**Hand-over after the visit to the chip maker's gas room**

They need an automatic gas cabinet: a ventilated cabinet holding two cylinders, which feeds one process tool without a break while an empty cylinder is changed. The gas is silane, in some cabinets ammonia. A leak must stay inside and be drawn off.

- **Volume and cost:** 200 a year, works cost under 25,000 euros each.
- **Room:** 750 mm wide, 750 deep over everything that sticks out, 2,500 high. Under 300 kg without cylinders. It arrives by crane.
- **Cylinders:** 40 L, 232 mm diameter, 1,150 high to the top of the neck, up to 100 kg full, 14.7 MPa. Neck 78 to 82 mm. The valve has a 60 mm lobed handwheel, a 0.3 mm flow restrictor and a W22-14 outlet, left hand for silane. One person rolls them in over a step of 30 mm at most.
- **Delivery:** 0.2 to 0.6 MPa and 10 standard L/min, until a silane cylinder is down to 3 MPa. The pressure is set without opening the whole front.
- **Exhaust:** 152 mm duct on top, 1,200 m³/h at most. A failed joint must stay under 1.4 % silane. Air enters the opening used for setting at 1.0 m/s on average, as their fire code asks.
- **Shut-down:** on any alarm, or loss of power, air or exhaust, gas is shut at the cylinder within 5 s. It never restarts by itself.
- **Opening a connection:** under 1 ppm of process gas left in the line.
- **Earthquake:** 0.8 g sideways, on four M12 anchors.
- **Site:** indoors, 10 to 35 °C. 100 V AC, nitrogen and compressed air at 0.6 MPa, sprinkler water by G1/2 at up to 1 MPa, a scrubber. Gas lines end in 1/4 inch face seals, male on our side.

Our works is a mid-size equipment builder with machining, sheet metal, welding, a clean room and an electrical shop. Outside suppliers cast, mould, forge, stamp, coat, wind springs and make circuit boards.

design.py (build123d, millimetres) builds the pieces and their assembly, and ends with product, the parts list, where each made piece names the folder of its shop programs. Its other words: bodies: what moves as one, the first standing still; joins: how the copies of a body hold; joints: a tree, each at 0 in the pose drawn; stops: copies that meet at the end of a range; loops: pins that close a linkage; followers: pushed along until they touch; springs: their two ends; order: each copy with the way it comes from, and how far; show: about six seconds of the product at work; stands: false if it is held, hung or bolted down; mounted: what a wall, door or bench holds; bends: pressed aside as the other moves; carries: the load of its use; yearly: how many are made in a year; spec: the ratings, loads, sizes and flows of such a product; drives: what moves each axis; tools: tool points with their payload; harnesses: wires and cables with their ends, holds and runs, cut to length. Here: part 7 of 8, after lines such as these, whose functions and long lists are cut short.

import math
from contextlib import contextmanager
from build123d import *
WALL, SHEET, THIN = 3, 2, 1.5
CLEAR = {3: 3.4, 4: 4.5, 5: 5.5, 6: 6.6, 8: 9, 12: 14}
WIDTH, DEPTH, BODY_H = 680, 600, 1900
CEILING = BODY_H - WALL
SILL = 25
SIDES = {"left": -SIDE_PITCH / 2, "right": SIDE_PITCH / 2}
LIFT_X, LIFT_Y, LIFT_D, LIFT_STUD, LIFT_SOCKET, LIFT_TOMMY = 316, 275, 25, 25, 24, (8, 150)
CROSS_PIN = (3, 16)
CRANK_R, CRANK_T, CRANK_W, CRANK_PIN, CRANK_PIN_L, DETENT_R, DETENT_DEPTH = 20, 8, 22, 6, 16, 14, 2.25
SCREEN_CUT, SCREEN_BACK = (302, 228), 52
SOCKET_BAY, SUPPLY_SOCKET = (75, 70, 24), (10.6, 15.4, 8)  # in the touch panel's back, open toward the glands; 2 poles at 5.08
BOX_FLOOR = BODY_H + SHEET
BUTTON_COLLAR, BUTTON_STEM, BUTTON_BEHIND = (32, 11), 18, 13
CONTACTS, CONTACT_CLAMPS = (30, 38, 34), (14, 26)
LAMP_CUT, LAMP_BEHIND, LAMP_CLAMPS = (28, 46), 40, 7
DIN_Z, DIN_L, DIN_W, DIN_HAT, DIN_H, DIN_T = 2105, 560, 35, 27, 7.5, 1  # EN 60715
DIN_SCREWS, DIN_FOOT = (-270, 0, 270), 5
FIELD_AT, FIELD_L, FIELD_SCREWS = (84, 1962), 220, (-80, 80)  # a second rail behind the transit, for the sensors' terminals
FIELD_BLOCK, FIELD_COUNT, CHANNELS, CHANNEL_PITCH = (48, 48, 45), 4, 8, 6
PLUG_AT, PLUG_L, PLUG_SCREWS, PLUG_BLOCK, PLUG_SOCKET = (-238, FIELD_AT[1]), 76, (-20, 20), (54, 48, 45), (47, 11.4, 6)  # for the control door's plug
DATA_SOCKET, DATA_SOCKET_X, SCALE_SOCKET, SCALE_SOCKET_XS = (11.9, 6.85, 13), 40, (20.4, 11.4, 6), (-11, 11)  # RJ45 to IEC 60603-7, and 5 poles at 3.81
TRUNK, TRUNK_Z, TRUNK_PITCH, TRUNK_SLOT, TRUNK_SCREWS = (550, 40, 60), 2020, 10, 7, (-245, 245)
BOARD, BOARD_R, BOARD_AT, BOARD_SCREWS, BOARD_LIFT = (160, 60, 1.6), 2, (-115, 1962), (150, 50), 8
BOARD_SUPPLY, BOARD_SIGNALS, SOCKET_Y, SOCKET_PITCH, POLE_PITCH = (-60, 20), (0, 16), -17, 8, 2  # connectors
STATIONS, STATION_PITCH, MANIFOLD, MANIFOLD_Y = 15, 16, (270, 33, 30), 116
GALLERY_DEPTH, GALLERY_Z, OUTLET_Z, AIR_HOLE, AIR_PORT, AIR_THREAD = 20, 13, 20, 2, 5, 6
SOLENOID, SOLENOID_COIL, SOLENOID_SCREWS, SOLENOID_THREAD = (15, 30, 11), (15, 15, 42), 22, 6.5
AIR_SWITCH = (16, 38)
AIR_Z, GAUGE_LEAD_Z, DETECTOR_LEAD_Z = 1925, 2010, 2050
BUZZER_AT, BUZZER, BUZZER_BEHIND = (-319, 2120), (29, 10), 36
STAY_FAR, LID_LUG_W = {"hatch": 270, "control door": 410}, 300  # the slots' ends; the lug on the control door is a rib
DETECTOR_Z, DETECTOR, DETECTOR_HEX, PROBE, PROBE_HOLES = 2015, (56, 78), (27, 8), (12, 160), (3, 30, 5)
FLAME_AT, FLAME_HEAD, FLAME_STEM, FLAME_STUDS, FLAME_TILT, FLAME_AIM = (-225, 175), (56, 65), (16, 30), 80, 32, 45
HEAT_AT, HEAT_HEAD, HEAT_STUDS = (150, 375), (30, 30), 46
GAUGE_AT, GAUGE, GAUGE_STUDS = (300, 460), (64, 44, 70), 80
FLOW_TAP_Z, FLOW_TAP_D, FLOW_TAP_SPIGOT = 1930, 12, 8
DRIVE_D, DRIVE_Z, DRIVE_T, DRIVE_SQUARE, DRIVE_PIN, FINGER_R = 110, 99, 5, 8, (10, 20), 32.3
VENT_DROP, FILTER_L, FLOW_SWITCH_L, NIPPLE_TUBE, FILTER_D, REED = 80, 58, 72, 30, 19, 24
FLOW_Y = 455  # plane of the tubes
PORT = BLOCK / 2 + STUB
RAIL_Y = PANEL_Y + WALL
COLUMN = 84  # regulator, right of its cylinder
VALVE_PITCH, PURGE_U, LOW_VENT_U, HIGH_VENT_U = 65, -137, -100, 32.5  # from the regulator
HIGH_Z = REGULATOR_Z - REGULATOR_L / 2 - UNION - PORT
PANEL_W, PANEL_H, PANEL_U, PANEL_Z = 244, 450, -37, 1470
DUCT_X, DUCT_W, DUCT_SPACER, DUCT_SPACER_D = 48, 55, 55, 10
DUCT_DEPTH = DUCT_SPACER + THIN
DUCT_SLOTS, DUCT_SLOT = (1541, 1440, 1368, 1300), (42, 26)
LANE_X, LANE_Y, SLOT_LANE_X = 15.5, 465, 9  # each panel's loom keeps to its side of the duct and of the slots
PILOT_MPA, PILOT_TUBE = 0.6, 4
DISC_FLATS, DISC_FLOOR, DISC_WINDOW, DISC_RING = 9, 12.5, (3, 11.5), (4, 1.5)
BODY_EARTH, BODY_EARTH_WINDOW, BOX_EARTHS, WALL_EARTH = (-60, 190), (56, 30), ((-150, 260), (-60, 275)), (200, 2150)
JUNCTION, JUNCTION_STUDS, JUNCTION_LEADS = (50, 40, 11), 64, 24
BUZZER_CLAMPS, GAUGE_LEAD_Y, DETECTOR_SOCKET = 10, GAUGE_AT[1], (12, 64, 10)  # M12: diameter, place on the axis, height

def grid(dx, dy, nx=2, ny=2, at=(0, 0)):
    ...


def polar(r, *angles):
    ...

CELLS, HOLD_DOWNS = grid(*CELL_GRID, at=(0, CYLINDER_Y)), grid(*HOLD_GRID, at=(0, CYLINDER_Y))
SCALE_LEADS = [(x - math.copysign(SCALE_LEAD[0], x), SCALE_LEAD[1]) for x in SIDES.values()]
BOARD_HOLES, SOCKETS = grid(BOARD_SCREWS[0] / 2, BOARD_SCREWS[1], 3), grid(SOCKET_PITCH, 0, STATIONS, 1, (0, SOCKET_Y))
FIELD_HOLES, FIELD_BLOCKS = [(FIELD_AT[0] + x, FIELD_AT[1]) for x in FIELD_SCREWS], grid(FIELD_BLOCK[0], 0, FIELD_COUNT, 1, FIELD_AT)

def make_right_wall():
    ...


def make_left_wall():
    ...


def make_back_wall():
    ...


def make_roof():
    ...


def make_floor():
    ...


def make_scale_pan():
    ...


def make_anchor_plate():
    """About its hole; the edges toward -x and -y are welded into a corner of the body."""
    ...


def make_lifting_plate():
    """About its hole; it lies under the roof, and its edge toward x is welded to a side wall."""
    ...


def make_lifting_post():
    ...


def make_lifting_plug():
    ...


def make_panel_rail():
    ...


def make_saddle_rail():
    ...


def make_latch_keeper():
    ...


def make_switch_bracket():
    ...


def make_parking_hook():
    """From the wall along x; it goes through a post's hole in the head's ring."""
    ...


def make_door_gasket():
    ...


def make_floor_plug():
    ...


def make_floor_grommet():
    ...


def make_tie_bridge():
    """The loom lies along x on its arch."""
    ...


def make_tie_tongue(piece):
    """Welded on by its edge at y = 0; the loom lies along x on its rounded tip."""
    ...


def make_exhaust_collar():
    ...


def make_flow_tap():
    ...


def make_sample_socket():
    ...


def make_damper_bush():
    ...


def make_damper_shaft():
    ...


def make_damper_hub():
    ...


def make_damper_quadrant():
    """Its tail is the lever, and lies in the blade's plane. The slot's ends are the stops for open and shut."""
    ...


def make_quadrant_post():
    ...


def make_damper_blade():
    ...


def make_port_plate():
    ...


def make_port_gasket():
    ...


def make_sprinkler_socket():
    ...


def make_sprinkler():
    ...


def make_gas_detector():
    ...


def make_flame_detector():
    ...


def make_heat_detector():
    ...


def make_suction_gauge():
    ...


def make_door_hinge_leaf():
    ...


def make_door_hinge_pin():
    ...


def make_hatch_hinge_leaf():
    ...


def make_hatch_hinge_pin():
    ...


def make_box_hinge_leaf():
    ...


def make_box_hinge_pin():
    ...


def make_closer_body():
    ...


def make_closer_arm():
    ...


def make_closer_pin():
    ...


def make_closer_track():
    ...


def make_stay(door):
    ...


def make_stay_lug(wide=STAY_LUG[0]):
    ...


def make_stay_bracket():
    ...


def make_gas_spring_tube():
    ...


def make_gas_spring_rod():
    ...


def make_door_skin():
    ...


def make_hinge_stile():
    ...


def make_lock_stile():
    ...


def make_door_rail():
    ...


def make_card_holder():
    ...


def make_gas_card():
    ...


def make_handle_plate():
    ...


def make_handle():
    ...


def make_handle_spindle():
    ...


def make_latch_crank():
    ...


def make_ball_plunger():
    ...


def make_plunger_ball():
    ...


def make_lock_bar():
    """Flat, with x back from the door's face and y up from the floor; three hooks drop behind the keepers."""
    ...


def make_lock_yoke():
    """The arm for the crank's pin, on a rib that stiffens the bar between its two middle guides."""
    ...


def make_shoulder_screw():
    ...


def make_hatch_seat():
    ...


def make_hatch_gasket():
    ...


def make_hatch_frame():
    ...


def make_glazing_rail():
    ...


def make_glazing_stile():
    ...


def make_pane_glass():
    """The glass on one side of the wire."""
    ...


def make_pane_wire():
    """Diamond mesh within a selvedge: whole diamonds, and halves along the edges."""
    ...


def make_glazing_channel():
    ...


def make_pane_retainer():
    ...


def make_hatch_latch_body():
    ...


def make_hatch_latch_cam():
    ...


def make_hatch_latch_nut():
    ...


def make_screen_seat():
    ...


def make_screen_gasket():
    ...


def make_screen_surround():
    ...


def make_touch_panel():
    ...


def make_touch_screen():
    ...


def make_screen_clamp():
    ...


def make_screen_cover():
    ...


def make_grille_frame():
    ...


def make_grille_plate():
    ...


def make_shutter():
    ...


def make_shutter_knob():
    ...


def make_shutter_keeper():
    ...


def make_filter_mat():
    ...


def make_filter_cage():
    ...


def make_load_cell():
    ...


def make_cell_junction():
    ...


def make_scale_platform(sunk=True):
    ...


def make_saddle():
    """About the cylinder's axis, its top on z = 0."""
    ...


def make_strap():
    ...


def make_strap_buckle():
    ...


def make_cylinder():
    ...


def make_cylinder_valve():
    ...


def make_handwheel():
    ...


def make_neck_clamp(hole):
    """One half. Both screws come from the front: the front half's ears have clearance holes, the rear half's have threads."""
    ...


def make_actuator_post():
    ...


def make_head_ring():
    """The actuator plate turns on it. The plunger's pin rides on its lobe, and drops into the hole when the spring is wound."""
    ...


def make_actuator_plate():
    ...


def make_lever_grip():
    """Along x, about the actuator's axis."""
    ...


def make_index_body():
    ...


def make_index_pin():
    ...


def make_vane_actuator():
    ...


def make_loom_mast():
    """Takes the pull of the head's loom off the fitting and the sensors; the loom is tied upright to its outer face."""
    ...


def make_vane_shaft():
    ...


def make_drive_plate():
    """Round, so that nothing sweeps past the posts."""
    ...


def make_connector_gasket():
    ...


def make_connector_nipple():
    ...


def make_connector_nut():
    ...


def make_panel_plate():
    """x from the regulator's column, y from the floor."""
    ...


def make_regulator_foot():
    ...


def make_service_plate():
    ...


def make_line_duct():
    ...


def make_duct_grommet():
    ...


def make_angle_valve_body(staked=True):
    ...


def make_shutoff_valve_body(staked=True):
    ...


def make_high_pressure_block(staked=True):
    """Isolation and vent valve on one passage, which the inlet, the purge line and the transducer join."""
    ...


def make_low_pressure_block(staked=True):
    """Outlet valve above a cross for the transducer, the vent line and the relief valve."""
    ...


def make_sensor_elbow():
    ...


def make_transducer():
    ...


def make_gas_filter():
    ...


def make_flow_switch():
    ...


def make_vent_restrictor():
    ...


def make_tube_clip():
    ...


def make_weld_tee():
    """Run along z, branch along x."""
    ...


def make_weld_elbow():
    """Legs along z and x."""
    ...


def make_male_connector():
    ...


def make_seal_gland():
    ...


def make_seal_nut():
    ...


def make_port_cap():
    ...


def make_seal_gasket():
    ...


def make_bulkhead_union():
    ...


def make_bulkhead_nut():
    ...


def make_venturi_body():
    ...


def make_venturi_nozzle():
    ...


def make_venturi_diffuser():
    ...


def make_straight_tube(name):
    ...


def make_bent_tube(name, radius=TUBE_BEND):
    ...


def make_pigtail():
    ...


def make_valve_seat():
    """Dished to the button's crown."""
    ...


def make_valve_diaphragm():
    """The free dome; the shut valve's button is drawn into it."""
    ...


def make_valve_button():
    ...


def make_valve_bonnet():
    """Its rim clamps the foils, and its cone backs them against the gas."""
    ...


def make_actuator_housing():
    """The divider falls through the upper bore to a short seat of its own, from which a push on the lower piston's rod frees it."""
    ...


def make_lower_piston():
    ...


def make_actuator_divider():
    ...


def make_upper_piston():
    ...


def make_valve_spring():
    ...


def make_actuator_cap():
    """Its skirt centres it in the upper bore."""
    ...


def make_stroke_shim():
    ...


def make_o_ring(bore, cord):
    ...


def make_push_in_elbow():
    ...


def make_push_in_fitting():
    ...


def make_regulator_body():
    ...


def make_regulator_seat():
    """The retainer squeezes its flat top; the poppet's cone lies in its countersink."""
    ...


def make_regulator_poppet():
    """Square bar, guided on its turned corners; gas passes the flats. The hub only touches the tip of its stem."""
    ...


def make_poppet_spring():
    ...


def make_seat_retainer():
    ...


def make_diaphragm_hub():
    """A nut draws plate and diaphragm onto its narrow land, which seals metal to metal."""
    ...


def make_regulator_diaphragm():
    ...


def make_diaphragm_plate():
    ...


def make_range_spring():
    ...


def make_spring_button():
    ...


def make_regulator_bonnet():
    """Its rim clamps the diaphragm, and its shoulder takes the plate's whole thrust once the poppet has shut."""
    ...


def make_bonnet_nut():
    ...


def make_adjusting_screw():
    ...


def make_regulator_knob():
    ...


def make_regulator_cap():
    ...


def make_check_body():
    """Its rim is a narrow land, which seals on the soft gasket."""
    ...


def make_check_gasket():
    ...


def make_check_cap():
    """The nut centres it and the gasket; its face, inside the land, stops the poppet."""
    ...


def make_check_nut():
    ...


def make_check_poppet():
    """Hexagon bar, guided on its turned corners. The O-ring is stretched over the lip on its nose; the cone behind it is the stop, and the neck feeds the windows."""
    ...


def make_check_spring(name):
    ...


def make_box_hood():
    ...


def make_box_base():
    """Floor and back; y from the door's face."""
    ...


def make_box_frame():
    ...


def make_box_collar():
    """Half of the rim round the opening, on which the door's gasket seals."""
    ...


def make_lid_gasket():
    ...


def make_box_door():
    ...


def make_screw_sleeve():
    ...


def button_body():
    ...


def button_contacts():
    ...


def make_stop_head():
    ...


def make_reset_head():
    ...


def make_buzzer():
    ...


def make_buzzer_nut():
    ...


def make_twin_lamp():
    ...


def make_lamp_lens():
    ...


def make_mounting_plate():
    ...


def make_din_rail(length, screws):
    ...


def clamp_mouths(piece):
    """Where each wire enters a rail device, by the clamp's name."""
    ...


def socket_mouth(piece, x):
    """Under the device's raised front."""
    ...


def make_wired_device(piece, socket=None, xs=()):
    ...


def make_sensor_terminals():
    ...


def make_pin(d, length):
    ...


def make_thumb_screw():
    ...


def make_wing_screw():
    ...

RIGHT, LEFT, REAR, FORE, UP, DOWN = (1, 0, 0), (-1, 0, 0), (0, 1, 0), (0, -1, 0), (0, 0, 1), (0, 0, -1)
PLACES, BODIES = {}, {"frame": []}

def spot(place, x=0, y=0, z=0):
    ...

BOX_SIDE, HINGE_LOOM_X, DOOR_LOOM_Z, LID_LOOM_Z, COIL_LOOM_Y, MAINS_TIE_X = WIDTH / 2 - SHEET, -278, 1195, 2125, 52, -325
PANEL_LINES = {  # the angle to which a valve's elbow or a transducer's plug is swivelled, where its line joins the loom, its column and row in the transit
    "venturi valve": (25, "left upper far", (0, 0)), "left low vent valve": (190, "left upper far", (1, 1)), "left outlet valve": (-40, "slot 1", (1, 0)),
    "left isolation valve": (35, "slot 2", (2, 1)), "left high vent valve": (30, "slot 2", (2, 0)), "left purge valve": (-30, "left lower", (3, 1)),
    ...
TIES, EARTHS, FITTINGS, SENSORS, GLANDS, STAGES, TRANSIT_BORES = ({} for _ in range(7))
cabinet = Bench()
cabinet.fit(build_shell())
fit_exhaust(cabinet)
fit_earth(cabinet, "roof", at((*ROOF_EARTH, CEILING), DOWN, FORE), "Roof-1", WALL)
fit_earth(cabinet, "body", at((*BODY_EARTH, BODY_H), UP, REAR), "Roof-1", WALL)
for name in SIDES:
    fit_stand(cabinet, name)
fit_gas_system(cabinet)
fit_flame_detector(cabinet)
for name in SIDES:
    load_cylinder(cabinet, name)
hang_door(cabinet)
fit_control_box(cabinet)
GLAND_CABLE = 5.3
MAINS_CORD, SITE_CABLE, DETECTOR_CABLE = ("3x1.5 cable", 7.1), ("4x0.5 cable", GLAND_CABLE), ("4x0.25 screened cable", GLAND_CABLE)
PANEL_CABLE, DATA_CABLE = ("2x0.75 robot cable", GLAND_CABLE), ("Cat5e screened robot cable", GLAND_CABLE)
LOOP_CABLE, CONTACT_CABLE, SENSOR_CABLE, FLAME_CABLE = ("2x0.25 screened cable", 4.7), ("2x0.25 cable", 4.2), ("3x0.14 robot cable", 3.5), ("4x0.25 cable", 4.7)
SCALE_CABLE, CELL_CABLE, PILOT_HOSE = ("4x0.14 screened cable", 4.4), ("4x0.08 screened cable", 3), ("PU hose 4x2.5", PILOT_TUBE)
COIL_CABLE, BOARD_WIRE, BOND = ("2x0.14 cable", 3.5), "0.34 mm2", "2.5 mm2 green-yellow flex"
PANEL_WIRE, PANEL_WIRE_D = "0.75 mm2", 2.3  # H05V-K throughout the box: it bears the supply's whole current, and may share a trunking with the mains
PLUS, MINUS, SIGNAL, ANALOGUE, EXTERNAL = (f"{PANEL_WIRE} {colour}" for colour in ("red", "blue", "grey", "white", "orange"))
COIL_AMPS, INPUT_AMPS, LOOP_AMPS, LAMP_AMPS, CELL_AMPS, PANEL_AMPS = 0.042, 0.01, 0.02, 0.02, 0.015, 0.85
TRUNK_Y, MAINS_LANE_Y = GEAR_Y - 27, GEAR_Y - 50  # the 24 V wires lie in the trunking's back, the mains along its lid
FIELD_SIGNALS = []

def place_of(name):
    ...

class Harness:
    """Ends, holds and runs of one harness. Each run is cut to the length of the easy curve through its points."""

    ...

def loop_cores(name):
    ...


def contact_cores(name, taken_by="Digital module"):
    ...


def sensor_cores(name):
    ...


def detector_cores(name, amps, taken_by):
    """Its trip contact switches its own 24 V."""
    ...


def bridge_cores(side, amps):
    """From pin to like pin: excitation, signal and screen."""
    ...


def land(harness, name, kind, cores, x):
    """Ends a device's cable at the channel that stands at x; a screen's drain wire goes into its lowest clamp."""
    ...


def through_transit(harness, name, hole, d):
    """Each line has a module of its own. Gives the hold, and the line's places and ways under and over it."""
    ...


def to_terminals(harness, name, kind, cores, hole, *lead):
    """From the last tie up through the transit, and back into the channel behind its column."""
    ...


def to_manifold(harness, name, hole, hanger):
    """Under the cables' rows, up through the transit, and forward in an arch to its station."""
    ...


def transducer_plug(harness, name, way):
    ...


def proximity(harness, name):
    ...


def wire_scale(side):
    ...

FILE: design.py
def wire_panel(side):
    """Pilot tubes and sensor cables along the panel's tongues into the duct, and with the scale's cable up to the roof."""
    loom, s = Harness(f"{side.title()} panel loom", "Flame detector-1"), math.copysign(1, SIDES[side])
    lines = {name: line for name, line in PANEL_LINES.items() if name.startswith("right") == (side == "right")}
    kinds = {name: PILOT_HOSE if "valve" in name else LOOP_CABLE if "pressure" in name else CONTACT_CABLE for name in lines}
    onward = {f"{side} upper far": f"{side} upper", f"{side} lower far": f"{side} lower", f"{side} upper": "slot 1", f"{side} lower": "slot 3"}
    onward = {tongue: goal for tongue, goal in onward.items() if tongue in TIES}
    for tongue in onward:
        loom.tie(tongue, *[kinds[name][1] for name, (_, joins, _) in lines.items() if joins.startswith(tongue)])
    hanger, lane = loom.tie(f"{side} hanger", SCALE_CABLE[1], *[d for _, d in kinds.values()]), (DUCT_X + s * LANE_X, LANE_Y)
    for name, (turn, joins, hole) in lines.items():
        onward[name] = joins
        if kinds[name] == PILOT_HOSE:
            to_manifold(loom, loom.fitting(name), hole, hanger)
        elif kinds[name] == LOOP_CABLE:
            (u, v), = polar(1, turn)
            to_terminals(loom, transducer_plug(loom, name, (u, 0, v)), LOOP_CABLE, loop_cores(name), hole, hanger)
        else:
            loom.end(name, SENSORS[name], "lead", (SIDES[side] + COLUMN + VALVE_PITCH, FLOW_Y - REED, HIGH_Z - PORT - FLOW_SWITCH_L / 2), FORE)
            to_terminals(loom, name, CONTACT_CABLE, contact_cores(name), hole, hanger)
    forks = []
    for n, z in reversed(list(enumerate(DUCT_SLOTS, 1))):
        mouth, sources = ((DUCT_X + s * SLOT_LANE_X, RAIL_Y - DUCT_DEPTH, z - 2), REAR), [source for source, goal in onward.items() if goal == f"slot {n}"]
        if sources:
            forks.append(loom.hold(f"fork {n}", (*lane, z + 46), UP))
        if len(sources) == 1:
            loom.run(sources[0], mouth, forks[-1])
            del onward[sources[0]]
        elif sources:
            loom.run(loom.hold(f"slot {n}", *mouth), forks[-1])
    for source, goal in onward.items():
        loom.run(source, goal)

    scale, (x, y) = f"{side} scale", SCALE_LEADS[s > 0]
    loom.end_on(scale, SENSORS[scale], "lead", (0, JUNCTION[1] / 2, JUNCTION[2] / 2), REAR)
    pan, *rails = [loom.tie(f"{side} {name}", SCALE_CABLE[1]) for name in ("pan", "rail 1", "rail 2")]
    grommet = [((x + s * 18, y - 18, WALL + 2.5), (-s, 1, 0)), ((x, y, SILL), (-s, 1, 5))]
    loom.run(scale, pan, *grommet, *rails, ((*lane, PANEL_Z - PANEL_H / 2), UP), forks[0])
    loom.run(*forks, **{"in": "Line duct-1"})
    loom.run(forks[-1], ((*lane, PANEL_Z + PANEL_H / 2), UP), hanger, cover="ties")
    x, y, seal = through_transit(loom, scale, (4 + round(s), 2), SCALE_CABLE[1])
    plug = loom.end_on("weighing module", "Weighing module-1", "pluggable 3.81 5", socket_mouth("Weighing module", SCALE_SOCKET_XS[s > 0]), FORE,
                       row=RIGHT, fitted_in_place=True, keyed="coding pins", after=STAGES["manifold"])
    loom.run(hanger, *seal, ((x, y, FIELD_AT[1]), UP), plug)
    loom.cable(SCALE_CABLE, scale, plug, bridge_cores(side, len(CELLS) * CELL_AMPS))


def wire_head(side):
    """Hangs from the roof in a bow, which lets the head turn, lift off the wheel and reach its parking hook."""
    loom, s, wheel = Harness(f"{side.title()} head loom", f"@{side} valve actuator"), math.copysign(1, SIDES[side]), f"{side} cylinder valve"
    mast, hanger = [loom.tie(f"{side} {name}", 9) for name in ("mast", "head hanger")]
    x, y, z = loom.stations[mast][0]
    holes = [(0, row) for row in (1, 2, 3)] if s < 0 else [(7, row) for row in (0, 1, 2)]
    loom.run(loom.fitting(wheel), (x - 6, y - 24, z - 45), mast)
    loom.run(mast, ((x + s * 138, y, z + 190), UP), hanger, cover="spiral")
    to_manifold(loom, wheel, holes[0], hanger)
    for state, hole in zip(("open", "shut"), holes[1:]):
        name = proximity(loom, f"{side} wheel {state}")
        loom.run(name, (loom.stations[name][0] + Vector(0, 0, 65), UP), mast)
        to_terminals(loom, name, SENSOR_CABLE, sensor_cores(name), hole, hanger)


def wire_roof():
    loom = Harness("Header loom", "Flame detector-1")
    hanger = loom.tie("header hanger", LOOP_CABLE[1], LOOP_CABLE[1])
    for name, way, lead, hole in (("vent pressure", RIGHT, [], (2, 3)), ("purge pressure", UP, [((-48, FLOW_Y, 1850), FORE)], (2, 4))):
        loom.run(transducer_plug(loom, name, way), *lead, hanger)
        to_terminals(loom, name, LOOP_CABLE, loop_cores(name), hole, hanger)
    dip = CEILING - 48  # single leads leave the roof and turn up into the transit
    lead, back = Harness("Flame detector lead", "Flame detector-1"), Pos(0, 0, FLAME_STEM[1]) * Rot(FLAME_TILT, 0, 0)
    lead.end_on("flame", "Flame detector-1", "lead", spot(back, 0, -FLAME_HEAD[0] / 2, 20), -Plane(back).y_dir)
    to_terminals(lead, "flame", FLAME_CABLE, detector_cores("flame", 0.13, "Digital module"), (0, 4), "flame", lead.tie("flame tie", FLAME_CABLE[1]), ((-22, 228, dip), RIGHT))
    lead = Harness("Heat detector lead", "Flame detector-1")
    lead.end("heat", "Heat detector-1", "lead", (HEAT_AT[0], HEAT_AT[1] - HEAT_HEAD[0] / 2, CEILING - 20), FORE)
    to_terminals(lead, "heat", CONTACT_CABLE, contact_cores("heat ok", "Safety relay"), (7, 4), "heat", lead.tie("heat tie", CONTACT_CABLE[1]), ((103, 248, dip + 4), (-2, -3, 0)))
    lead = Harness("Door switch lead", "Flame detector-1")
    name, (wall, roof) = proximity(lead, "door switch"), [lead.tie(tie, SENSOR_CABLE[1]) for tie in ("right wall", "roof right")]
    to_terminals(lead, name, SENSOR_CABLE, sensor_cores(name), (7, 3), name, wall, roof, ((118, 216, dip), LEFT))


def wire_door():
    """The loom stands off the door on a tongue and rises beside the hinge to the roof; it twists over that whole length and keeps clear of the jamb."""
    loom, hung = Harness("Door loom", "@screen"), "Door hinge pin-1"
    pair = [GLAND_CABLE] * 2
    low, high = [loom.tie(name, *pair) for name in ("door low", "door high")]
    foot, top = loom.tie("hinge foot", 12), loom.tie("hinge top", 12, after=hung)
    roof, hanger = [loom.tie(name, *pair, SENSOR_CABLE[1], after=hung) for name in ("roof left", "door hanger")]
    for name, plug in (("panel supply", "pluggable 5.08 2"), ("panel data", "RJ45")):
        gland = loom.gland(name, LEFT, after="@screen cover")  # threaded before the plug goes on, tightened when the cover is seated
        _, y, z = loom.stations[gland][0]
        loom.run(loom.end(name, "Touch panel-1", plug, (SOCKET_BAY[0] - SCREEN_CUT[0] / 2, y, z), LEFT, row=UP, fitted_in_place=True), gland, low)
    loom.run(low, high, foot)
    name = proximity(loom, "hatch switch")
    x, y, z = loom.stations[name][0]
    loom.run(name, ((x, y + 22, z - 25), DOWN), *[loom.tie(tie, SENSOR_CABLE[1]) for tie in ("seat", "door right", "door middle", "door left")], foot)
    loom.run(loom.lug("door"), foot)
    loom.run(foot, ((HINGE_LOOM_X, 64, 1800), UP), top, cover="spiral")
    loom.run(top, loom.lug("roof", after=hung))
    loom.run(top, roof, hanger)
    loom.wire("PE", "door stud.1", "roof stud.1", BOND)
    to_terminals(loom, name, SENSOR_CABLE, sensor_cores(name), (1, 3), hanger)
    to_terminals(loom, "panel supply", PANEL_CABLE, [("24V", "1", "24V", "brown", PANEL_AMPS), ("GND", "2", "0V", "blue", PANEL_AMPS)], (1, 4), hanger)
    x, y, seal = through_transit(loom, "panel data", (1, 2), GLAND_CABLE)
    plug = loom.end_on("controller", "Controller-1", "RJ45", socket_mouth("Controller", DATA_SOCKET_X), FORE, row=RIGHT, fitted_in_place=True, after=STAGES["manifold"])
    loom.run(hanger, *seal, ((x, y, FIELD_AT[1]), UP), plug)
    loom.cable(DATA_CABLE, "panel data", plug)


# ---- Control box
def from_site(name, title, kind, *over):
    """A cable's tail behind the cabinet, over the roof, through its gland and up the box's side."""
    cable = Harness(title, STAGES["box"])
    outer, inner = [cable.tie(f"{name} {where}", kind[1]) for where in ("outside", "inside")]
    (x, _, z), behind = cable.stations[outer][0], DEPTH + 25
    cable.run(cable.outside("site", (x, behind, 100)), ((x, behind, z - 45), UP), ((x, behind - 50, z), FORE), outer, *over, cable.gland(name, FORE), inner)
    return cable, inner


def wire_mains():
    cord, tie = from_site("mains", "Mains cord", MAINS_CORD, ((MAINS_TIE_X, FLOW_Y, 1925), FORE))
    cord.run(tie, cord.strip("sheath end", (-290, 300, 2125), UP))
    cores = (("L", "brown", "Breaker-1", "1", 1), ("N", "blue", "Breaker-1", "3", 1), ("PE", "green-yellow", "Earth terminal-1", "1", 0))
    cord.cable(MAINS_CORD, "site", "sheath end", [[net, str(i), str(i), colour, amps] for i, (net, colour, _, _, amps) in enumerate(cores, 1)])
    for i, (net, colour, device, pin, amps) in enumerate(cores, 1):
        slack = [((-276, 318, 2188), RIGHT)] if net == "PE" else []  # the earth core is the last to tear off
        cord.run("sheath end", *slack, cord.clamps(net, device, pin))
        cord.wire(net, f"sheath end.{i}", f"{net}.{pin}", f"1.5 mm2 {colour}", amps)
    bond = Harness("Box bond", STAGES["box"])
    bond.run(bond.lug("box wall"), (-285, 265, 2172), bond.clamps("earth terminal", "Earth terminal-1", "2"))
    bond.wire("PE", "box wall stud.1", "earth terminal.2", BOND)
    bond = Harness("Body bond", STAGES["box"])
    bond.run(bond.lug("body"), (BODY_EARTH[0], (BODY_EARTH[1] + BOX_EARTHS[1][1]) / 2, BOX_FLOOR + 14), bond.lug("box bond"))
    bond.wire("PE", "body stud.1", "box bond stud.1", BOND)


def wire_site():
    cable, tie = from_site("site", "Site signals", SITE_CABLE)
    cable.run(tie, cable.strip("sheath end", (290, 308, 2165), LEFT))
    cores = list(enumerate(zip(SITE_NETS, ("brown", "white", "black", "grey"), (INPUT_AMPS, INPUT_AMPS, 0.5, 0.5)), 1))
    cable.cable(SITE_CABLE, "site", "sheath end", [[net, str(i), str(i), colour, amps] for i, (net, colour, amps) in cores])
    for i, (net, colour, amps) in cores:
        cable.run("sheath end", cable.clamps(f"terminal {i}", f"Terminal-{i}", "2"))
        cable.wire(net, f"sheath end.{i}", f"terminal {i}.2", f"0.5 mm2 {colour}", amps)


def wire_exhaust():
    gas, gauge = Harness("Gas detector lead", STAGES["manifold"]), Harness("Suction gauge lead", STAGES["manifold"])
    gas.end_on("gas", "Gas detector-1", "M12 5", (0, DETECTOR[0] / 2 + DETECTOR_SOCKET[2], DETECTOR_SOCKET[1]), REAR, exit=FORE)
    gauge.end("exhaust", "Suction gauge-1", "lead", (GAUGE_AT[0], GAUGE_LEAD_Y, BODY_H + GAUGE[2]), UP)
    for lead, name, amps, channel, arch in ((gas, "gas", 0.1, 1.5, []), (gauge, "exhaust", 0.05, 3.5, [((308, 412, GAUGE_LEAD_Z + 6), (1, -5, 0))])):
        gland, end = lead.gland(name, FORE), land(lead, name, DETECTOR_CABLE, detector_cores(name, amps, "Analogue module"), FIELD_BLOCKS[-1][0] + channel * CHANNEL_PITCH)
        beside_post = ((292, 275, lead.stations[gland][0].Z - 30), (0, -1, -1))
        lead.run(name, *arch, gland, beside_post, lead.tie(f"{name} tie", GLAND_CABLE), end)
    hose = Harness("Suction tube", STAGES["manifold"])
    hose.run(hose.fitting("flow tap"), ((GAUGE_AT[0] - 25, 386, FLOW_TAP_Z), RIGHT), hose.fitting("suction gauge"))
    hose.cable(PILOT_HOSE, "flow tap", "suction gauge")


def wire_manifold():
    hose = Harness("Pilot air supply", STAGES["manifold"])
    hose.run(hose.end_on("bulkhead", "Air bulkhead-1", "fitting", (0, 0, -16), DOWN), ((-280, LIFT_Y, AIR_Z - 5), FORE), hose.tie("air tie", PILOT_TUBE),
             ((-160, MANIFOLD_Y + GALLERY_DEPTH, AIR_Z + 9), RIGHT), hose.fitting("manifold inlet"))
    hose.cable(PILOT_HOSE, "bulkhead", "manifold inlet")
    lead = Harness("Air switch lead", STAGES["manifold"])
    lead.run(lead.end_on("pilot air", "Air pressure switch-1", "lead", (0, 0, AIR_SWITCH[1])), ((245, 158, BOX_FLOOR + 14), REAR), lead.tie("air switch tie", CONTACT_CABLE[1]),
             land(lead, "pilot air", CONTACT_CABLE, contact_cores("pilot air"), FIELD_BLOCKS[-1][0] - 2.5 * CHANNEL_PITCH))
    loom = Harness("Solenoid loom", STAGES["manifold"])
    ties = [loom.tie(f"coils {n + 1}", *[COIL_CABLE[1]] * (STATIONS - 5 * n)) for n in range(3)]
    loom.run(*ties[::-1], ((BOARD_AT[0] - 18, COIL_LOOM_Y + 40, BOX_FLOOR + 11), REAR), loom.tie("board tie", *[COIL_CABLE[1]] * STATIONS), cover="ties")
    for n, socket in enumerate(SOCKETS, 1):
        coil = loom.end_on(f"coil {n}", f"Pilot solenoid-{n}", "lead", (0, 0, SOLENOID_COIL[2]))
        plug = loom.board_plug(f"J{100 + n}", "JST PH", socket, keyed="numbered sleeves, in the order of the stations")
        loom.run(coil, ties[(n - 1) // 5])
        loom.run("board tie", plug)
        loom.cable(COIL_CABLE, coil, plug, [("+24V", "1", "1", "red", COIL_AMPS), (f"COIL{n}", "2", "2", "black", COIL_AMPS)])


def wire_lid():
    """Along the control door, from a tongue down to the box's floor in a loop that straightens as the door opens, and to its plug."""
    loom, hung = Harness("Control door loom", "Stop contacts-1"), "Box hinge pin-1"
    right, lamp, middle = [loom.tie(f"lid {name}", *[PANEL_WIRE_D] * count) for name, count in (("right", 4), ("lamp", 7), ("middle", 7))]
    left, tongue, floor, last = loom.tie("lid left", 8), loom.tie("lid hinge", 12), loom.tie("box hinge", 12, after=hung), loom.tie("box plug", 8, after=hung)
    contacts, lamps = [(*p, -BUTTON_BEHIND - CONTACTS[2]) for p in grid(*CONTACT_CLAMPS)], [(*p, -LAMP_BEHIND) for p in grid(LAMP_CLAMPS, 0, 3, 1)]
    for name, on, pins, mouths, tie in (("stop", "Stop contacts-1", ("11", "21", "12", "22"), contacts, right), ("reset", "Reset contacts-1", ("13", "14"), contacts[1::2], left),
                                        ("right lamp", "Twin lamp-2", "GCR", lamps, lamp), ("left lamp", "Twin lamp-1", "GCR", lamps, left)):
        x, y, z = loom.stations[loom.ferrules(name, on, dict(zip(pins, mouths)), DOWN)][0]
        loom.run(name, ((x, y + 28, z + 30), UP), ((loom.stations[tie][0].X + 40, 22, LID_LOOM_Z - 18), (-1, -1, 2)), tie)
    loom.run(loom.lug("control door"), left)
    loom.run(right, lamp, middle, left, tongue)
    loom.run(tongue, ((-305, 68, 1965), DOWN), floor, cover="spiral")
    plug = loom.end_on("plug", "Door socket-1", "pluggable 3.81 12", (0, 0, PLUG_BLOCK[2] - DIN_FOOT), row=RIGHT, after=hung)
    loom.run(floor, last, plug)
    loom.run(last, loom.lug("box floor", after=hung))
    loom.wire("PE", "control door stud.1", "box floor stud.1", BOND)
    for pole, (net, clamp, _, colour, amps) in enumerate(LID_WIRES, 1):
        loom.wire(net, clamp, f"plug.{pole}", f"{PANEL_WIRE} {colour} flex", amps)


def lay_in_trunking(harness, wires, lane):
    """Wires between clamps, each named by its copy or end, a dot and its pin. Those over one slot enter it in fours, and join the others along the lane."""
    groups, names, forks = {}, {}, {}
    for clamp in dict.fromkeys(clamp for wire in wires for clamp in wire[1:3]):
        on, pin = clamp.split(".")
        if on not in harness.ends:
            x, _, z = spot(place_of(on), *clamp_mouths(on.rpartition("-")[0])[pin])
            groups.setdefault((on, None if z > DIN_Z else round(x / TRUNK_PITCH) * TRUNK_PITCH), []).append(pin)
    entries = [(name, harness.stations[name][0].X, harness.stations[name][0].Y - 12, []) for name, end in harness.ends.items() if "board" in end]
    for (on, _), pins in groups.items():
        pins.sort(key=lambda pin: clamp_mouths(on.rpartition("-")[0])[pin][2])
    for on, slot_x, pins in [(*group, pins[i:i + 4]) for group, pins in groups.items() for i in range(0, len(pins), 4)]:
        name = harness.clamps(f"{on} {pins[0]}", on, *pins)
        names.update({f"{on}.{pin}": f"{name}.{pin}" for pin in pins})
        x, y, z = harness.stations[name][0]
        if slot_x is None:  # from the top, down between power supply and safety relay
            slot_x = -160 if x < -155 else -150
            entries.append((name, slot_x, TRUNK_Y, [((slot_x, TRUNK_Y, z), DOWN)]))
        else:
            entries.append((name, slot_x, y, []))
    for name, slot_x, y, lead in entries:
        side, fork_x = math.copysign(1, harness.stations[name][0].Z - TRUNK_Z), ((round(slot_x / TRUNK_PITCH) + 3) // 6 * 6 - 0.5) * TRUNK_PITCH
        forks[fork_x] = harness.hold(f"trunking {fork_x + TRUNK[0] / 2:.0f}", (fork_x, *lane), RIGHT)
        inside = (slot_x, y, TRUNK_Z + side * (TRUNK[1] / 2 - 2 * THIN))
        harness.stations[forks[fork_x]] = Vector(fork_x, *lane), Vector(fork_x - slot_x, lane[0] - y, (lane[1] - inside[2]) / 3).normalized()
        harness.run(name, *lead, (inside, (0, 0, -side)), forks[fork_x], dressed=True)
        harness.stations[forks[fork_x]] = Vector(fork_x, *lane), Vector(RIGHT)
    harness.run(*[forks[x] for x in sorted(forks)], **{"in": "Wire trunking-1"})
    for net, start, end, *rest in wires:
        harness.wire(net, names.get(start, start), names.get(end, end), *rest)
    return forks[min(forks)]


def wire_plate():
    """Wired on the bench and closed; all that comes from outside is landed on fronts and tops."""
    lay_in_trunking(Harness("Mains links", STAGES["plate"]), [
        ("L1", "Breaker-1.2", "Power supply-1.L", f"{PANEL_WIRE} brown", 1), ("N1", "Breaker-1.4", "Power supply-1.N", f"{PANEL_WIRE} blue", 1),
        ("PE", "Earth terminal-1.4", "Power supply-1.PE", f"{PANEL_WIRE} green-yellow")], (MAINS_LANE_Y, TRUNK_Z))
    loom, board_amps = Harness("Mounting plate", STAGES["plate"]), 0.7
    loom.board_plug("J1", "JST VH", BOARD_SUPPLY)
    loom.board_plug("J2", "JST XH", BOARD_SIGNALS)
    loom.ferrules("buzzer", "Buzzer-1", {pin: (*p, -BUZZER_BEHIND) for pin, p in zip("12", grid(BUZZER_CLAMPS, 0, 2, 1))}, DOWN, after=STAGES["box"])
    loads = [("Safety relay-1.A1", "Safety relay-1.A2", 0.13), ("Safety relay-1.13", "J1.2", board_amps)]
    loads += [(f"{device}-1.L+", f"{device}-1.M", amps) for device, amps in
              (("Controller", 0.5), ("Digital module", 0.1), ("Analogue module", 0.05), ("Weighing module", 0.15), ("Seismic switch", 0.05))]
    for on in BODIES["frame"]:
        if on.startswith("Sensor terminals"):
            loads.append((f"{on}.1+", f"{on}.2-", sum(amps for _, block, _, net, amps, *_ in FIELD_SIGNALS if (block, net) == (on, "24V"))))
    door = [(net, f"Door socket-1.{pole}", clamp, amps) for pole, (net, _, clamp, _, amps) in enumerate(LID_WIRES, 1)]
    wires = [(net, pole, clamp, SIGNAL, amps) for net, pole, clamp, amps in door if clamp]
    for i, (rail, block, size, feed, last) in enumerate((("24V", "Plus block-1", PLUS, "V+", ("Terminal-1.1", INPUT_AMPS)), ("GND", "Minus block-1", MINUS, "V-", ("buzzer.2", LAMP_AMPS)))):
        taps = [*[(load[i], load[2]) for load in loads], *[(pole, amps) for net, pole, _, amps in door if net == rail], last]
        wires.append((rail, f"Power supply-1.{feed}", f"{block}.1", size, sum(amps for _, amps in taps)))
        wires += [(rail, f"{block}.{n}", clamp, size, amps) for n, (clamp, amps) in enumerate(taps, 2)]
    wires += [
        ("GND>PE", "Minus block-1.16", "Earth terminal-1.3", f"{PANEL_WIRE} green-yellow"), ("VIN", "Safety relay-1.14", "J1.1", PLUS, board_amps),
        *[(f"IN{n}", f"Digital module-1.Q{n}", f"J2.{n}", f"{BOARD_WIRE} grey", 0.003) for n in range(1, STATIONS + 1)], ("GND", "Digital module-1.M2", "J2.16", f"{BOARD_WIRE} blue", 0.05),
        ("BUZZER", "Controller-1.Q5", "buzzer.1", SIGNAL, LAMP_AMPS), ("RELAY_ON", "Safety relay-1.Y1", "Controller-1.I1", SIGNAL, INPUT_AMPS),
        ("WATCHDOG", "Controller-1.Q6", "Seismic switch-1.11", SIGNAL, INPUT_AMPS), ("QUAKE_OK", "Seismic switch-1.12", "Safety relay-1.S4", SIGNAL, INPUT_AMPS),  # in series
        *[(net, f"Terminal-{n}.1", clamp, EXTERNAL, amps) for n, (net, clamp, amps) in
          enumerate(zip(SITE_NETS[1:], ("Safety relay-1.S3", "Controller-1.C10", "Controller-1.Q10"), (INPUT_AMPS, 0.5, 0.5)), 2)]]
    for device, letter, first in (("Safety relay", "S", 5), ("Digital module", "I", 1), ("Analogue module", "I", 1)):
        signals = [signal for signal in sorted(FIELD_SIGNALS) if signal[-1] == device]
        wires += [(net, f"{on}.{pin}", f"{device}-1.{letter}{n}", ANALOGUE if "Analogue" in device else SIGNAL, amps) for n, (_, on, pin, net, amps, _) in enumerate(signals, first)]
    first = lay_in_trunking(loom, wires, (TRUNK_Y, TRUNK_Z))
    loom.run("buzzer", ((BUZZER_AT[0], 300, BUZZER_AT[1] - 15), DOWN), ((-305, 318, 2060), DOWN), first, dressed=True)


SITE_NETS = ("24V", "SITE_OK", "ALARM_COMMON", "ALARM")
LID_WIRES = (  # from pole 1 of the control door's plug: net, clamp on the door, clamp on the plate (none: a distribution block), colour, amps
    ("STOP_FEED_1", "stop.11", "Safety relay-1.T1", "violet", INPUT_AMPS), ("STOP_1", "stop.12", "Safety relay-1.S1", "violet", INPUT_AMPS),
    ("STOP_FEED_2", "stop.21", "Safety relay-1.T2", "black", INPUT_AMPS), ("STOP_2", "stop.22", "Safety relay-1.S2", "black", INPUT_AMPS),
    ("24V", "reset.13", None, "red", INPUT_AMPS), ("RESET", "reset.14", "Safety relay-1.X1", "grey", INPUT_AMPS),
    ("LEFT_GREEN", "left lamp.G", "Controller-1.Q1", "grey", LAMP_AMPS), ("LEFT_RED", "left lamp.R", "Controller-1.Q2", "white", LAMP_AMPS),
    ("GND", "left lamp.C", None, "blue", 2 * LAMP_AMPS), ("RIGHT_GREEN", "right lamp.G", "Controller-1.Q3", "grey", LAMP_AMPS),
    ("RIGHT_RED", "right lamp.R", "Controller-1.Q4", "white", LAMP_AMPS), ("GND", "right lamp.C", None, "blue", 2 * LAMP_AMPS))

for name in SIDES:
    wire_scale(name)
    wire_panel(name)
    wire_head(name)
wire_roof()
wire_door()
wire_mains()
wire_site()
wire_exhaust()
wire_manifold()
wire_lid()

wire_plate()


def placed(piece, shape):
    return [place * shape for place in PLACES[piece]]


if __name__ == "__main__":
    assembly = Compound(children=[
        *placed("Left wall", make_left_wall()),  # Left wall
        *placed("Right wall", make_right_wall()),  # Right wall
        *placed("Back wall", make_back_wall()),  # Back wall
        *placed("Roof", make_roof()),  # Roof
        *placed("Floor", make_floor()),  # Floor
        *placed("Scale pan", make_scale_pan()),  # Scale pan
        *placed("Anchor plate", make_anchor_plate()),  # Anchor plate
        *placed("Lifting plate", make_lifting_plate()),  # Lifting plate
        *placed("Lifting post", make_lifting_post()),  # Lifting post
        *placed("Lifting plug", make_lifting_plug()),  # Lifting plug
        *placed("Panel rail", make_panel_rail()),  # Panel rail
        *placed("Saddle rail", make_saddle_rail()),  # Saddle rail
        *placed("Latch keeper", make_latch_keeper()),  # Latch keeper
        *placed("Switch bracket", make_switch_bracket()),  # Switch bracket
        *placed("Parking hook", make_parking_hook()),  # Parking hook
        *placed("Exhaust collar", make_exhaust_collar()),  # Exhaust collar
        *placed("Damper bush", make_damper_bush()),  # Damper bush
        *placed("Flow tap", make_flow_tap()),  # Flow tap
        *placed("Sample socket", make_sample_socket()),  # Sample socket
        *placed("Quadrant post", make_quadrant_post()),  # Quadrant post
        *placed("Floor plug", make_floor_plug()),  # Floor plug
        *placed("Floor grommet", make_floor_grommet()),  # Floor grommet
        *placed("Tie bridge", make_tie_bridge()),  # Tie bridge
        *placed("Tie tongue", make_tie_tongue("Tie tongue")),  # Tie tongue
        *placed("Panel tongue", make_tie_tongue("Panel tongue")),  # Panel tongue
        *placed("Loom mast", make_loom_mast()),  # Loom mast
        *placed("Cell junction", make_cell_junction()),  # Cell junction
        *placed("Damper shaft", make_damper_shaft()),  # Damper shaft
        *placed("Damper hub", make_damper_hub()),  # Damper hub
        *placed("Damper quadrant", make_damper_quadrant()),  # Damper quadrant
        *placed("Hub pin", make_pin(*CROSS_PIN)),  # Hub pin
        *placed("Damper blade", make_damper_blade()),  # Damper blade
        *placed("Port plate", make_port_plate()),  # Port plate
        *placed("Port gasket", make_port_gasket()),  # Port gasket
        *placed("Sprinkler socket", make_sprinkler_socket()),  # Sprinkler socket
        *placed("Sprinkler", make_sprinkler()),  # Sprinkler
        *placed("Gas detector", make_gas_detector()),  # Gas detector
        *placed("Heat detector", make_heat_detector()),  # Heat detector
        *placed("Flame detector", make_flame_detector()),  # Flame detector
        *placed("Suction gauge", make_suction_gauge()),  # Suction gauge
        *placed("Door skin", make_door_skin()),  # Door skin
        *placed("Hinge stile", make_hinge_stile()),  # Hinge stile
        *placed("Lock stile", make_lock_stile()),  # Lock stile
        *placed("Door rail", make_door_rail()),  # Door rail
        *placed("Hatch seat", make_hatch_seat()),  # Hatch seat
        *placed("Screen seat", make_screen_seat()),  # Screen seat
        *placed("Closer track", make_closer_track()),  # Closer track
        *placed("Screen surround", make_screen_surround()),  # Screen surround
        *placed("Screen cover", make_screen_cover()),  # Screen cover
        *placed("Door gasket", make_door_gasket()),  # Door gasket
        *placed("Door hinge leaf", make_door_hinge_leaf()),  # Door hinge leaf
        *placed("Door hinge pin", make_door_hinge_pin()),  # Door hinge pin
        *placed("Hatch hinge leaf", make_hatch_hinge_leaf()),  # Hatch hinge leaf
        *placed("Hatch hinge pin", make_hatch_hinge_pin()),  # Hatch hinge pin
        *placed("Box hinge leaf", make_box_hinge_leaf()),  # Box hinge leaf
        *placed("Box hinge pin", make_box_hinge_pin()),  # Box hinge pin
        *placed("Closer body", make_closer_body()),  # Closer body
        *placed("Closer arm", make_closer_arm()),  # Closer arm
        *placed("Closer pin", make_closer_pin()),  # Closer pin
        *placed("Card holder", make_card_holder()),  # Card holder
        *placed("Gas card", make_gas_card()),  # Gas card
        *placed("Handle plate", make_handle_plate()),  # Handle plate
        *placed("Handle", make_handle()),  # Handle
        *placed("Handle spindle", make_handle_spindle()),  # Handle spindle
        *placed("Handle pin", make_pin(*CROSS_PIN)),  # Handle pin
        *placed("Crank pin", make_pin(CRANK_PIN, CRANK_PIN_L)),  # Crank pin
        *placed("Latch crank", make_latch_crank()),  # Latch crank
        *placed("Lock bar", make_lock_bar()),  # Lock bar
        *placed("Lock yoke", make_lock_yoke()),  # Lock yoke
        *placed("Hatch frame", make_hatch_frame()),  # Hatch frame
        *placed("Glazing rail", make_glazing_rail()),  # Glazing rail
        *placed("Glazing stile", make_glazing_stile()),  # Glazing stile
        *placed("Stay", make_stay("hatch")),  # Stay
        *placed("Box door stay", make_stay("control door")),  # Box door stay
        *placed("Stay bracket", make_stay_bracket()),  # Stay bracket
        *placed("Hatch lug", make_stay_lug()),  # Hatch lug
        *placed("Gas spring tube", make_gas_spring_tube()),  # Gas spring tube
        *placed("Gas spring rod", make_gas_spring_rod()),  # Gas spring rod
        *placed("Box door lug", make_stay_lug(LID_LUG_W)),  # Box door lug
        *placed("Pane retainer", make_pane_retainer()),  # Pane retainer
        *placed("Ball plunger", make_ball_plunger()),  # Ball plunger
        *placed("Plunger ball", make_plunger_ball()),  # Plunger ball
        *placed("Shoulder screw", make_shoulder_screw()),  # Shoulder screw
        *placed("Hatch gasket", make_hatch_gasket()),  # Hatch gasket
        *placed("Screen gasket", make_screen_gasket()),  # Screen gasket
        *placed("Pane glass", make_pane_glass()),  # Pane glass
        *placed("Pane wire", make_pane_wire()),  # Pane wire
        *placed("Glazing channel", make_glazing_channel()),  # Glazing channel
        *placed("Hatch latch body", make_hatch_latch_body()),  # Hatch latch body
        *placed("Hatch latch cam", make_hatch_latch_cam()),  # Hatch latch cam
        *placed("Hatch latch nut", make_hatch_latch_nut()),  # Hatch latch nut
        *placed("Touch panel", make_touch_panel()),  # Touch panel
        *placed("Touch screen", make_touch_screen()),  # Touch screen
        *placed("Screen clamp", make_screen_clamp()),  # Screen clamp
        *placed("Grille frame", make_grille_frame()),  # Grille frame
        *placed("Grille plate", make_grille_plate()),  # Grille plate
        *placed("Shutter", make_shutter()),  # Shutter
        *placed("Shutter keeper", make_shutter_keeper()),  # Shutter keeper
        *placed("Filter cage", make_filter_cage()),  # Filter cage
        *placed("Scale platform", make_scale_platform()),  # Scale platform
        *placed("Shutter knob", make_shutter_knob()),  # Shutter knob
        *placed("Filter mat", make_filter_mat()),  # Filter mat
        *placed("Load cell", make_load_cell()),  # Load cell
        *placed("Saddle", make_saddle()),  # Saddle
        *placed("Strap", make_strap()),  # Strap
        *placed("Strap buckle", make_strap_buckle()),  # Strap buckle
        *placed("Cylinder", make_cylinder()),  # Cylinder
        *placed("Cylinder valve", make_cylinder_valve()),  # Cylinder valve
        *placed("Handwheel", make_handwheel()),  # Handwheel
        *placed("Front neck clamp", make_neck_clamp(CLEAR[6])),  # Front neck clamp
        *placed("Rear neck clamp", make_neck_clamp(6)),  # Rear neck clamp
        *placed("Wing screw", make_wing_screw()),  # Wing screw
        *placed("Thumb screw", make_thumb_screw()),  # Thumb screw
        *placed("Actuator post", make_actuator_post()),  # Actuator post
        *placed("Head ring", make_head_ring()),  # Head ring
        *placed("Actuator plate", make_actuator_plate()),  # Actuator plate
        *placed("Lever grip", make_lever_grip()),  # Lever grip
        *placed("Index body", make_index_body()),  # Index body
        *placed("Index pin", make_index_pin()),  # Index pin
        *placed("Drive plate", make_drive_plate()),  # Drive plate
        *placed("Drive pin", make_pin(*DRIVE_PIN)),  # Drive pin
        *placed("Vane actuator", make_vane_actuator()),  # Vane actuator
        *placed("Vane shaft", make_vane_shaft()),  # Vane shaft
        *placed("Connector gasket", make_connector_gasket()),  # Connector gasket
        *placed("Connector nipple", make_connector_nipple()),  # Connector nipple
        *placed("Connector nut", make_connector_nut()),  # Connector nut
        *placed("Panel plate", make_panel_plate()),  # Panel plate
        *placed("Regulator foot", make_regulator_foot()),  # Regulator foot
        *placed("Service plate", make_service_plate()),  # Service plate
        *placed("Line duct", make_line_duct()),  # Line duct
        *placed("Duct grommet", make_duct_grommet()),  # Duct grommet
        *placed("Angle valve body", make_angle_valve_body()),  # Angle valve body
        *placed("Shut-off valve body", make_shutoff_valve_body()),  # Shut-off valve body
        *placed("High-pressure block", make_high_pressure_block()),  # High-pressure block
        *placed("Low-pressure block", make_low_pressure_block()),  # Low-pressure block
        *placed("Sensor elbow", make_sensor_elbow()),  # Sensor elbow
        *placed("Venturi body", make_venturi_body()),  # Venturi body
        *placed("Venturi nozzle", make_venturi_nozzle()),  # Venturi nozzle
        *placed("Venturi diffuser", make_venturi_diffuser()),  # Venturi diffuser
        *placed("Pigtail", make_pigtail()),  # Pigtail
        *placed("Purge link", make_straight_tube("Purge link")),  # Purge link
        *placed("Vent link", make_straight_tube("Vent link")),  # Vent link
        *placed("Tube nipple", make_straight_tube("Tube nipple")),  # Tube nipple
        *placed("Purge riser", make_straight_tube("Purge riser")),  # Purge riser
        *placed("Short riser", make_straight_tube("Short riser")),  # Short riser
        *placed("Vent restrictor", make_vent_restrictor()),  # Vent restrictor
        *placed("Vent riser", make_bent_tube("Vent riser")),  # Vent riser
        *placed("Relief riser", make_straight_tube("Relief riser")),  # Relief riser
        *placed("Relief outlet tube", make_straight_tube("Relief outlet tube")),  # Relief outlet tube
        *placed("Check tail", make_straight_tube("Check tail")),  # Check tail
        *placed("Venturi riser", make_straight_tube("Venturi riser")),  # Venturi riser
        *placed("Suction tube", make_straight_tube("Suction tube")),  # Suction tube
        *placed("Long vent span", make_straight_tube("Long vent span")),  # Long vent span
        *placed("Short vent span", make_straight_tube("Short vent span")),  # Short vent span
        *placed("Purge inlet tube", make_straight_tube("Purge inlet tube")),  # Purge inlet tube
        *placed("Venturi inlet tube", make_bent_tube("Venturi inlet tube")),  # Venturi inlet tube
        *placed("Left process arm", make_bent_tube("Left process arm")),  # Left process arm
        *placed("Right process arm", make_bent_tube("Right process arm")),  # Right process arm
        *placed("Left purge arm", make_bent_tube("Left purge arm")),  # Left purge arm
        *placed("Right purge arm", make_bent_tube("Right purge arm")),  # Right purge arm
        *placed("Left relief arm", make_bent_tube("Left relief arm")),  # Left relief arm
        *placed("Right relief arm", make_bent_tube("Right relief arm")),  # Right relief arm
        *placed("Vent bend", make_bent_tube("Vent bend")),  # Vent bend
        *placed("Venturi feed", make_bent_tube("Venturi feed")),  # Venturi feed
        *placed("Regulator body", make_regulator_body()),  # Regulator body
        *placed("Regulator poppet", make_regulator_poppet()),  # Regulator poppet
        *placed("Poppet spring", make_poppet_spring()),  # Poppet spring
        *placed("Regulator seat", make_regulator_seat()),  # Regulator seat
        *placed("Seat retainer", make_seat_retainer()),  # Seat retainer
        *placed("Diaphragm hub", make_diaphragm_hub()),  # Diaphragm hub
        *placed("Regulator diaphragm", make_regulator_diaphragm()),  # Regulator diaphragm
        *placed("Diaphragm plate", make_diaphragm_plate()),  # Diaphragm plate
        *placed("Range spring", make_range_spring()),  # Range spring
        *placed("Spring button", make_spring_button()),  # Spring button
        *placed("Regulator bonnet", make_regulator_bonnet()),  # Regulator bonnet
        *placed("Bonnet nut", make_bonnet_nut()),  # Bonnet nut
        *placed("Adjusting screw", make_adjusting_screw()),  # Adjusting screw
        *placed("Regulator knob", make_regulator_knob()),  # Regulator knob
        *placed("Regulator cap", make_regulator_cap()),  # Regulator cap
        *placed("Cylinder transducer", make_transducer()),  # Cylinder transducer
        *placed("Line transducer", make_transducer()),  # Line transducer
        *placed("Vacuum transducer", make_transducer()),  # Vacuum transducer
        *placed("Check body", make_check_body()),  # Check body
        *placed("Check cap", make_check_cap()),  # Check cap
        *placed("Check nut", make_check_nut()),  # Check nut
        *placed("Check gasket", make_check_gasket()),  # Check gasket
        *placed("Check poppet", make_check_poppet()),  # Check poppet
        *placed("Check spring", make_check_spring("Check spring")),  # Check spring
        *placed("Relief spring", make_check_spring("Relief spring")),  # Relief spring
        *placed("O-ring 4x1.5", make_o_ring(*DISC_RING)),  # O-ring 4x1.5
        *placed("Gas filter", make_gas_filter()),  # Gas filter
        *placed("Flow switch", make_flow_switch()),  # Flow switch
        *placed("Tube clip", make_tube_clip()),  # Tube clip
        *placed("Weld tee", make_weld_tee()),  # Weld tee
        *placed("Weld elbow", make_weld_elbow()),  # Weld elbow
        *placed("Male connector", make_male_connector()),  # Male connector
        *placed("Seal gland", make_seal_gland()),  # Seal gland
        *placed("Seal nut", make_seal_nut()),  # Seal nut
        *placed("Port cap", make_port_cap()),  # Port cap
        *placed("Seal gasket", make_seal_gasket()),  # Seal gasket
        *placed("Bulkhead union", make_bulkhead_union()),  # Bulkhead union
        *placed("Bulkhead nut", make_bulkhead_nut()),  # Bulkhead nut
        *placed("Valve seat", make_valve_seat()),  # Valve seat
        *placed("Valve diaphragm", make_valve_diaphragm()),  # Valve diaphragm
        *placed("Valve button", make_valve_button()),  # Valve button
        *placed("Valve bonnet", make_valve_bonnet()),  # Valve bonnet
        *placed("Actuator housing", make_actuator_housing()),  # Actuator housing
        *placed("Lower piston", make_lower_piston()),  # Lower piston
        *placed("Actuator divider", make_actuator_divider()),  # Actuator divider
        *placed("Upper piston", make_upper_piston()),  # Upper piston
        *placed("Valve spring", make_valve_spring()),  # Valve spring
        *placed("Stroke shim", make_stroke_shim()),  # Stroke shim
        *placed("Actuator cap", make_actuator_cap()),  # Actuator cap
        *placed("O-ring 40.5x2", make_o_ring(40.5, 2)),  # O-ring 40.5x2
        *placed("O-ring 43.5x2", make_o_ring(43.5, 2)),  # O-ring 43.5x2
        *placed("O-ring 5.5x1.5", make_o_ring(5.5, 1.5)),  # O-ring 5.5x1.5
        *placed("Push-in elbow", make_push_in_elbow()),  # Push-in elbow
        *placed("Push-in fitting", make_push_in_fitting()),  # Push-in fitting
        *placed("Box hood", make_box_hood()),  # Box hood
        *placed("Box base", make_box_base()),  # Box base
        *placed("Box frame", make_box_frame()),  # Box frame
        *placed("Box collar", make_box_collar()),  # Box collar
        *placed("Control door gasket", make_lid_gasket()),  # Control door gasket
        *placed("Box door", make_box_door()),  # Box door
        *placed("Screw sleeve", make_screw_sleeve()),  # Screw sleeve
        *placed("Stop body", button_body()),  # Stop body
        *placed("Stop head", make_stop_head()),  # Stop head
        *placed("Stop contacts", button_contacts()),  # Stop contacts
        *placed("Reset body", button_body()),  # Reset body
        *placed("Reset head", make_reset_head()),  # Reset head
        *placed("Reset contacts", button_contacts()),  # Reset contacts
        *placed("Buzzer", make_buzzer()),  # Buzzer
        *placed("Buzzer nut", make_buzzer_nut()),  # Buzzer nut
        *placed("Twin lamp", make_twin_lamp()),  # Twin lamp
        *placed("Green lens", make_lamp_lens()),  # Green lens
        *placed("Red lens", make_lamp_lens()),  # Red lens
        *placed("Mounting plate", make_mounting_plate()),  # Mounting plate
        *placed("DIN rail", make_din_rail(DIN_L, DIN_SCREWS)),  # DIN rail
        *placed("Short DIN rail", make_din_rail(FIELD_L, FIELD_SCREWS)),  # Short DIN rail
        *placed("Breaker", make_wired_device("Breaker")),  # Breaker
        *placed("Power supply", make_wired_device("Power supply")),  # Power supply
        *placed("Safety relay", make_wired_device("Safety relay")),  # Safety relay
        *placed("Controller", make_wired_device("Controller", DATA_SOCKET, [DATA_SOCKET_X])),  # Controller
        *placed("Digital module", make_wired_device("Digital module")),  # Digital module
        *placed("Analogue module", make_wired_device("Analogue module")),  # Analogue module
        *placed("Weighing module", make_wired_device("Weighing module", SCALE_SOCKET, SCALE_SOCKET_XS)),  # Weighing module
        *placed("Seismic switch", make_wired_device("Seismic switch")),  # Seismic switch
        *placed("Plus block", make_wired_device("Plus block")),  # Plus block
        *placed("Minus block", make_wired_device("Minus block")),  # Minus block
        *placed("Terminal", make_wired_device("Terminal")),  # Terminal
        *placed("Sensor terminals", make_sensor_terminals()),  # Sensor terminals
        *placed("Socket rail", make_din_rail(PLUG_L, PLUG_SCREWS)),  # Socket rail
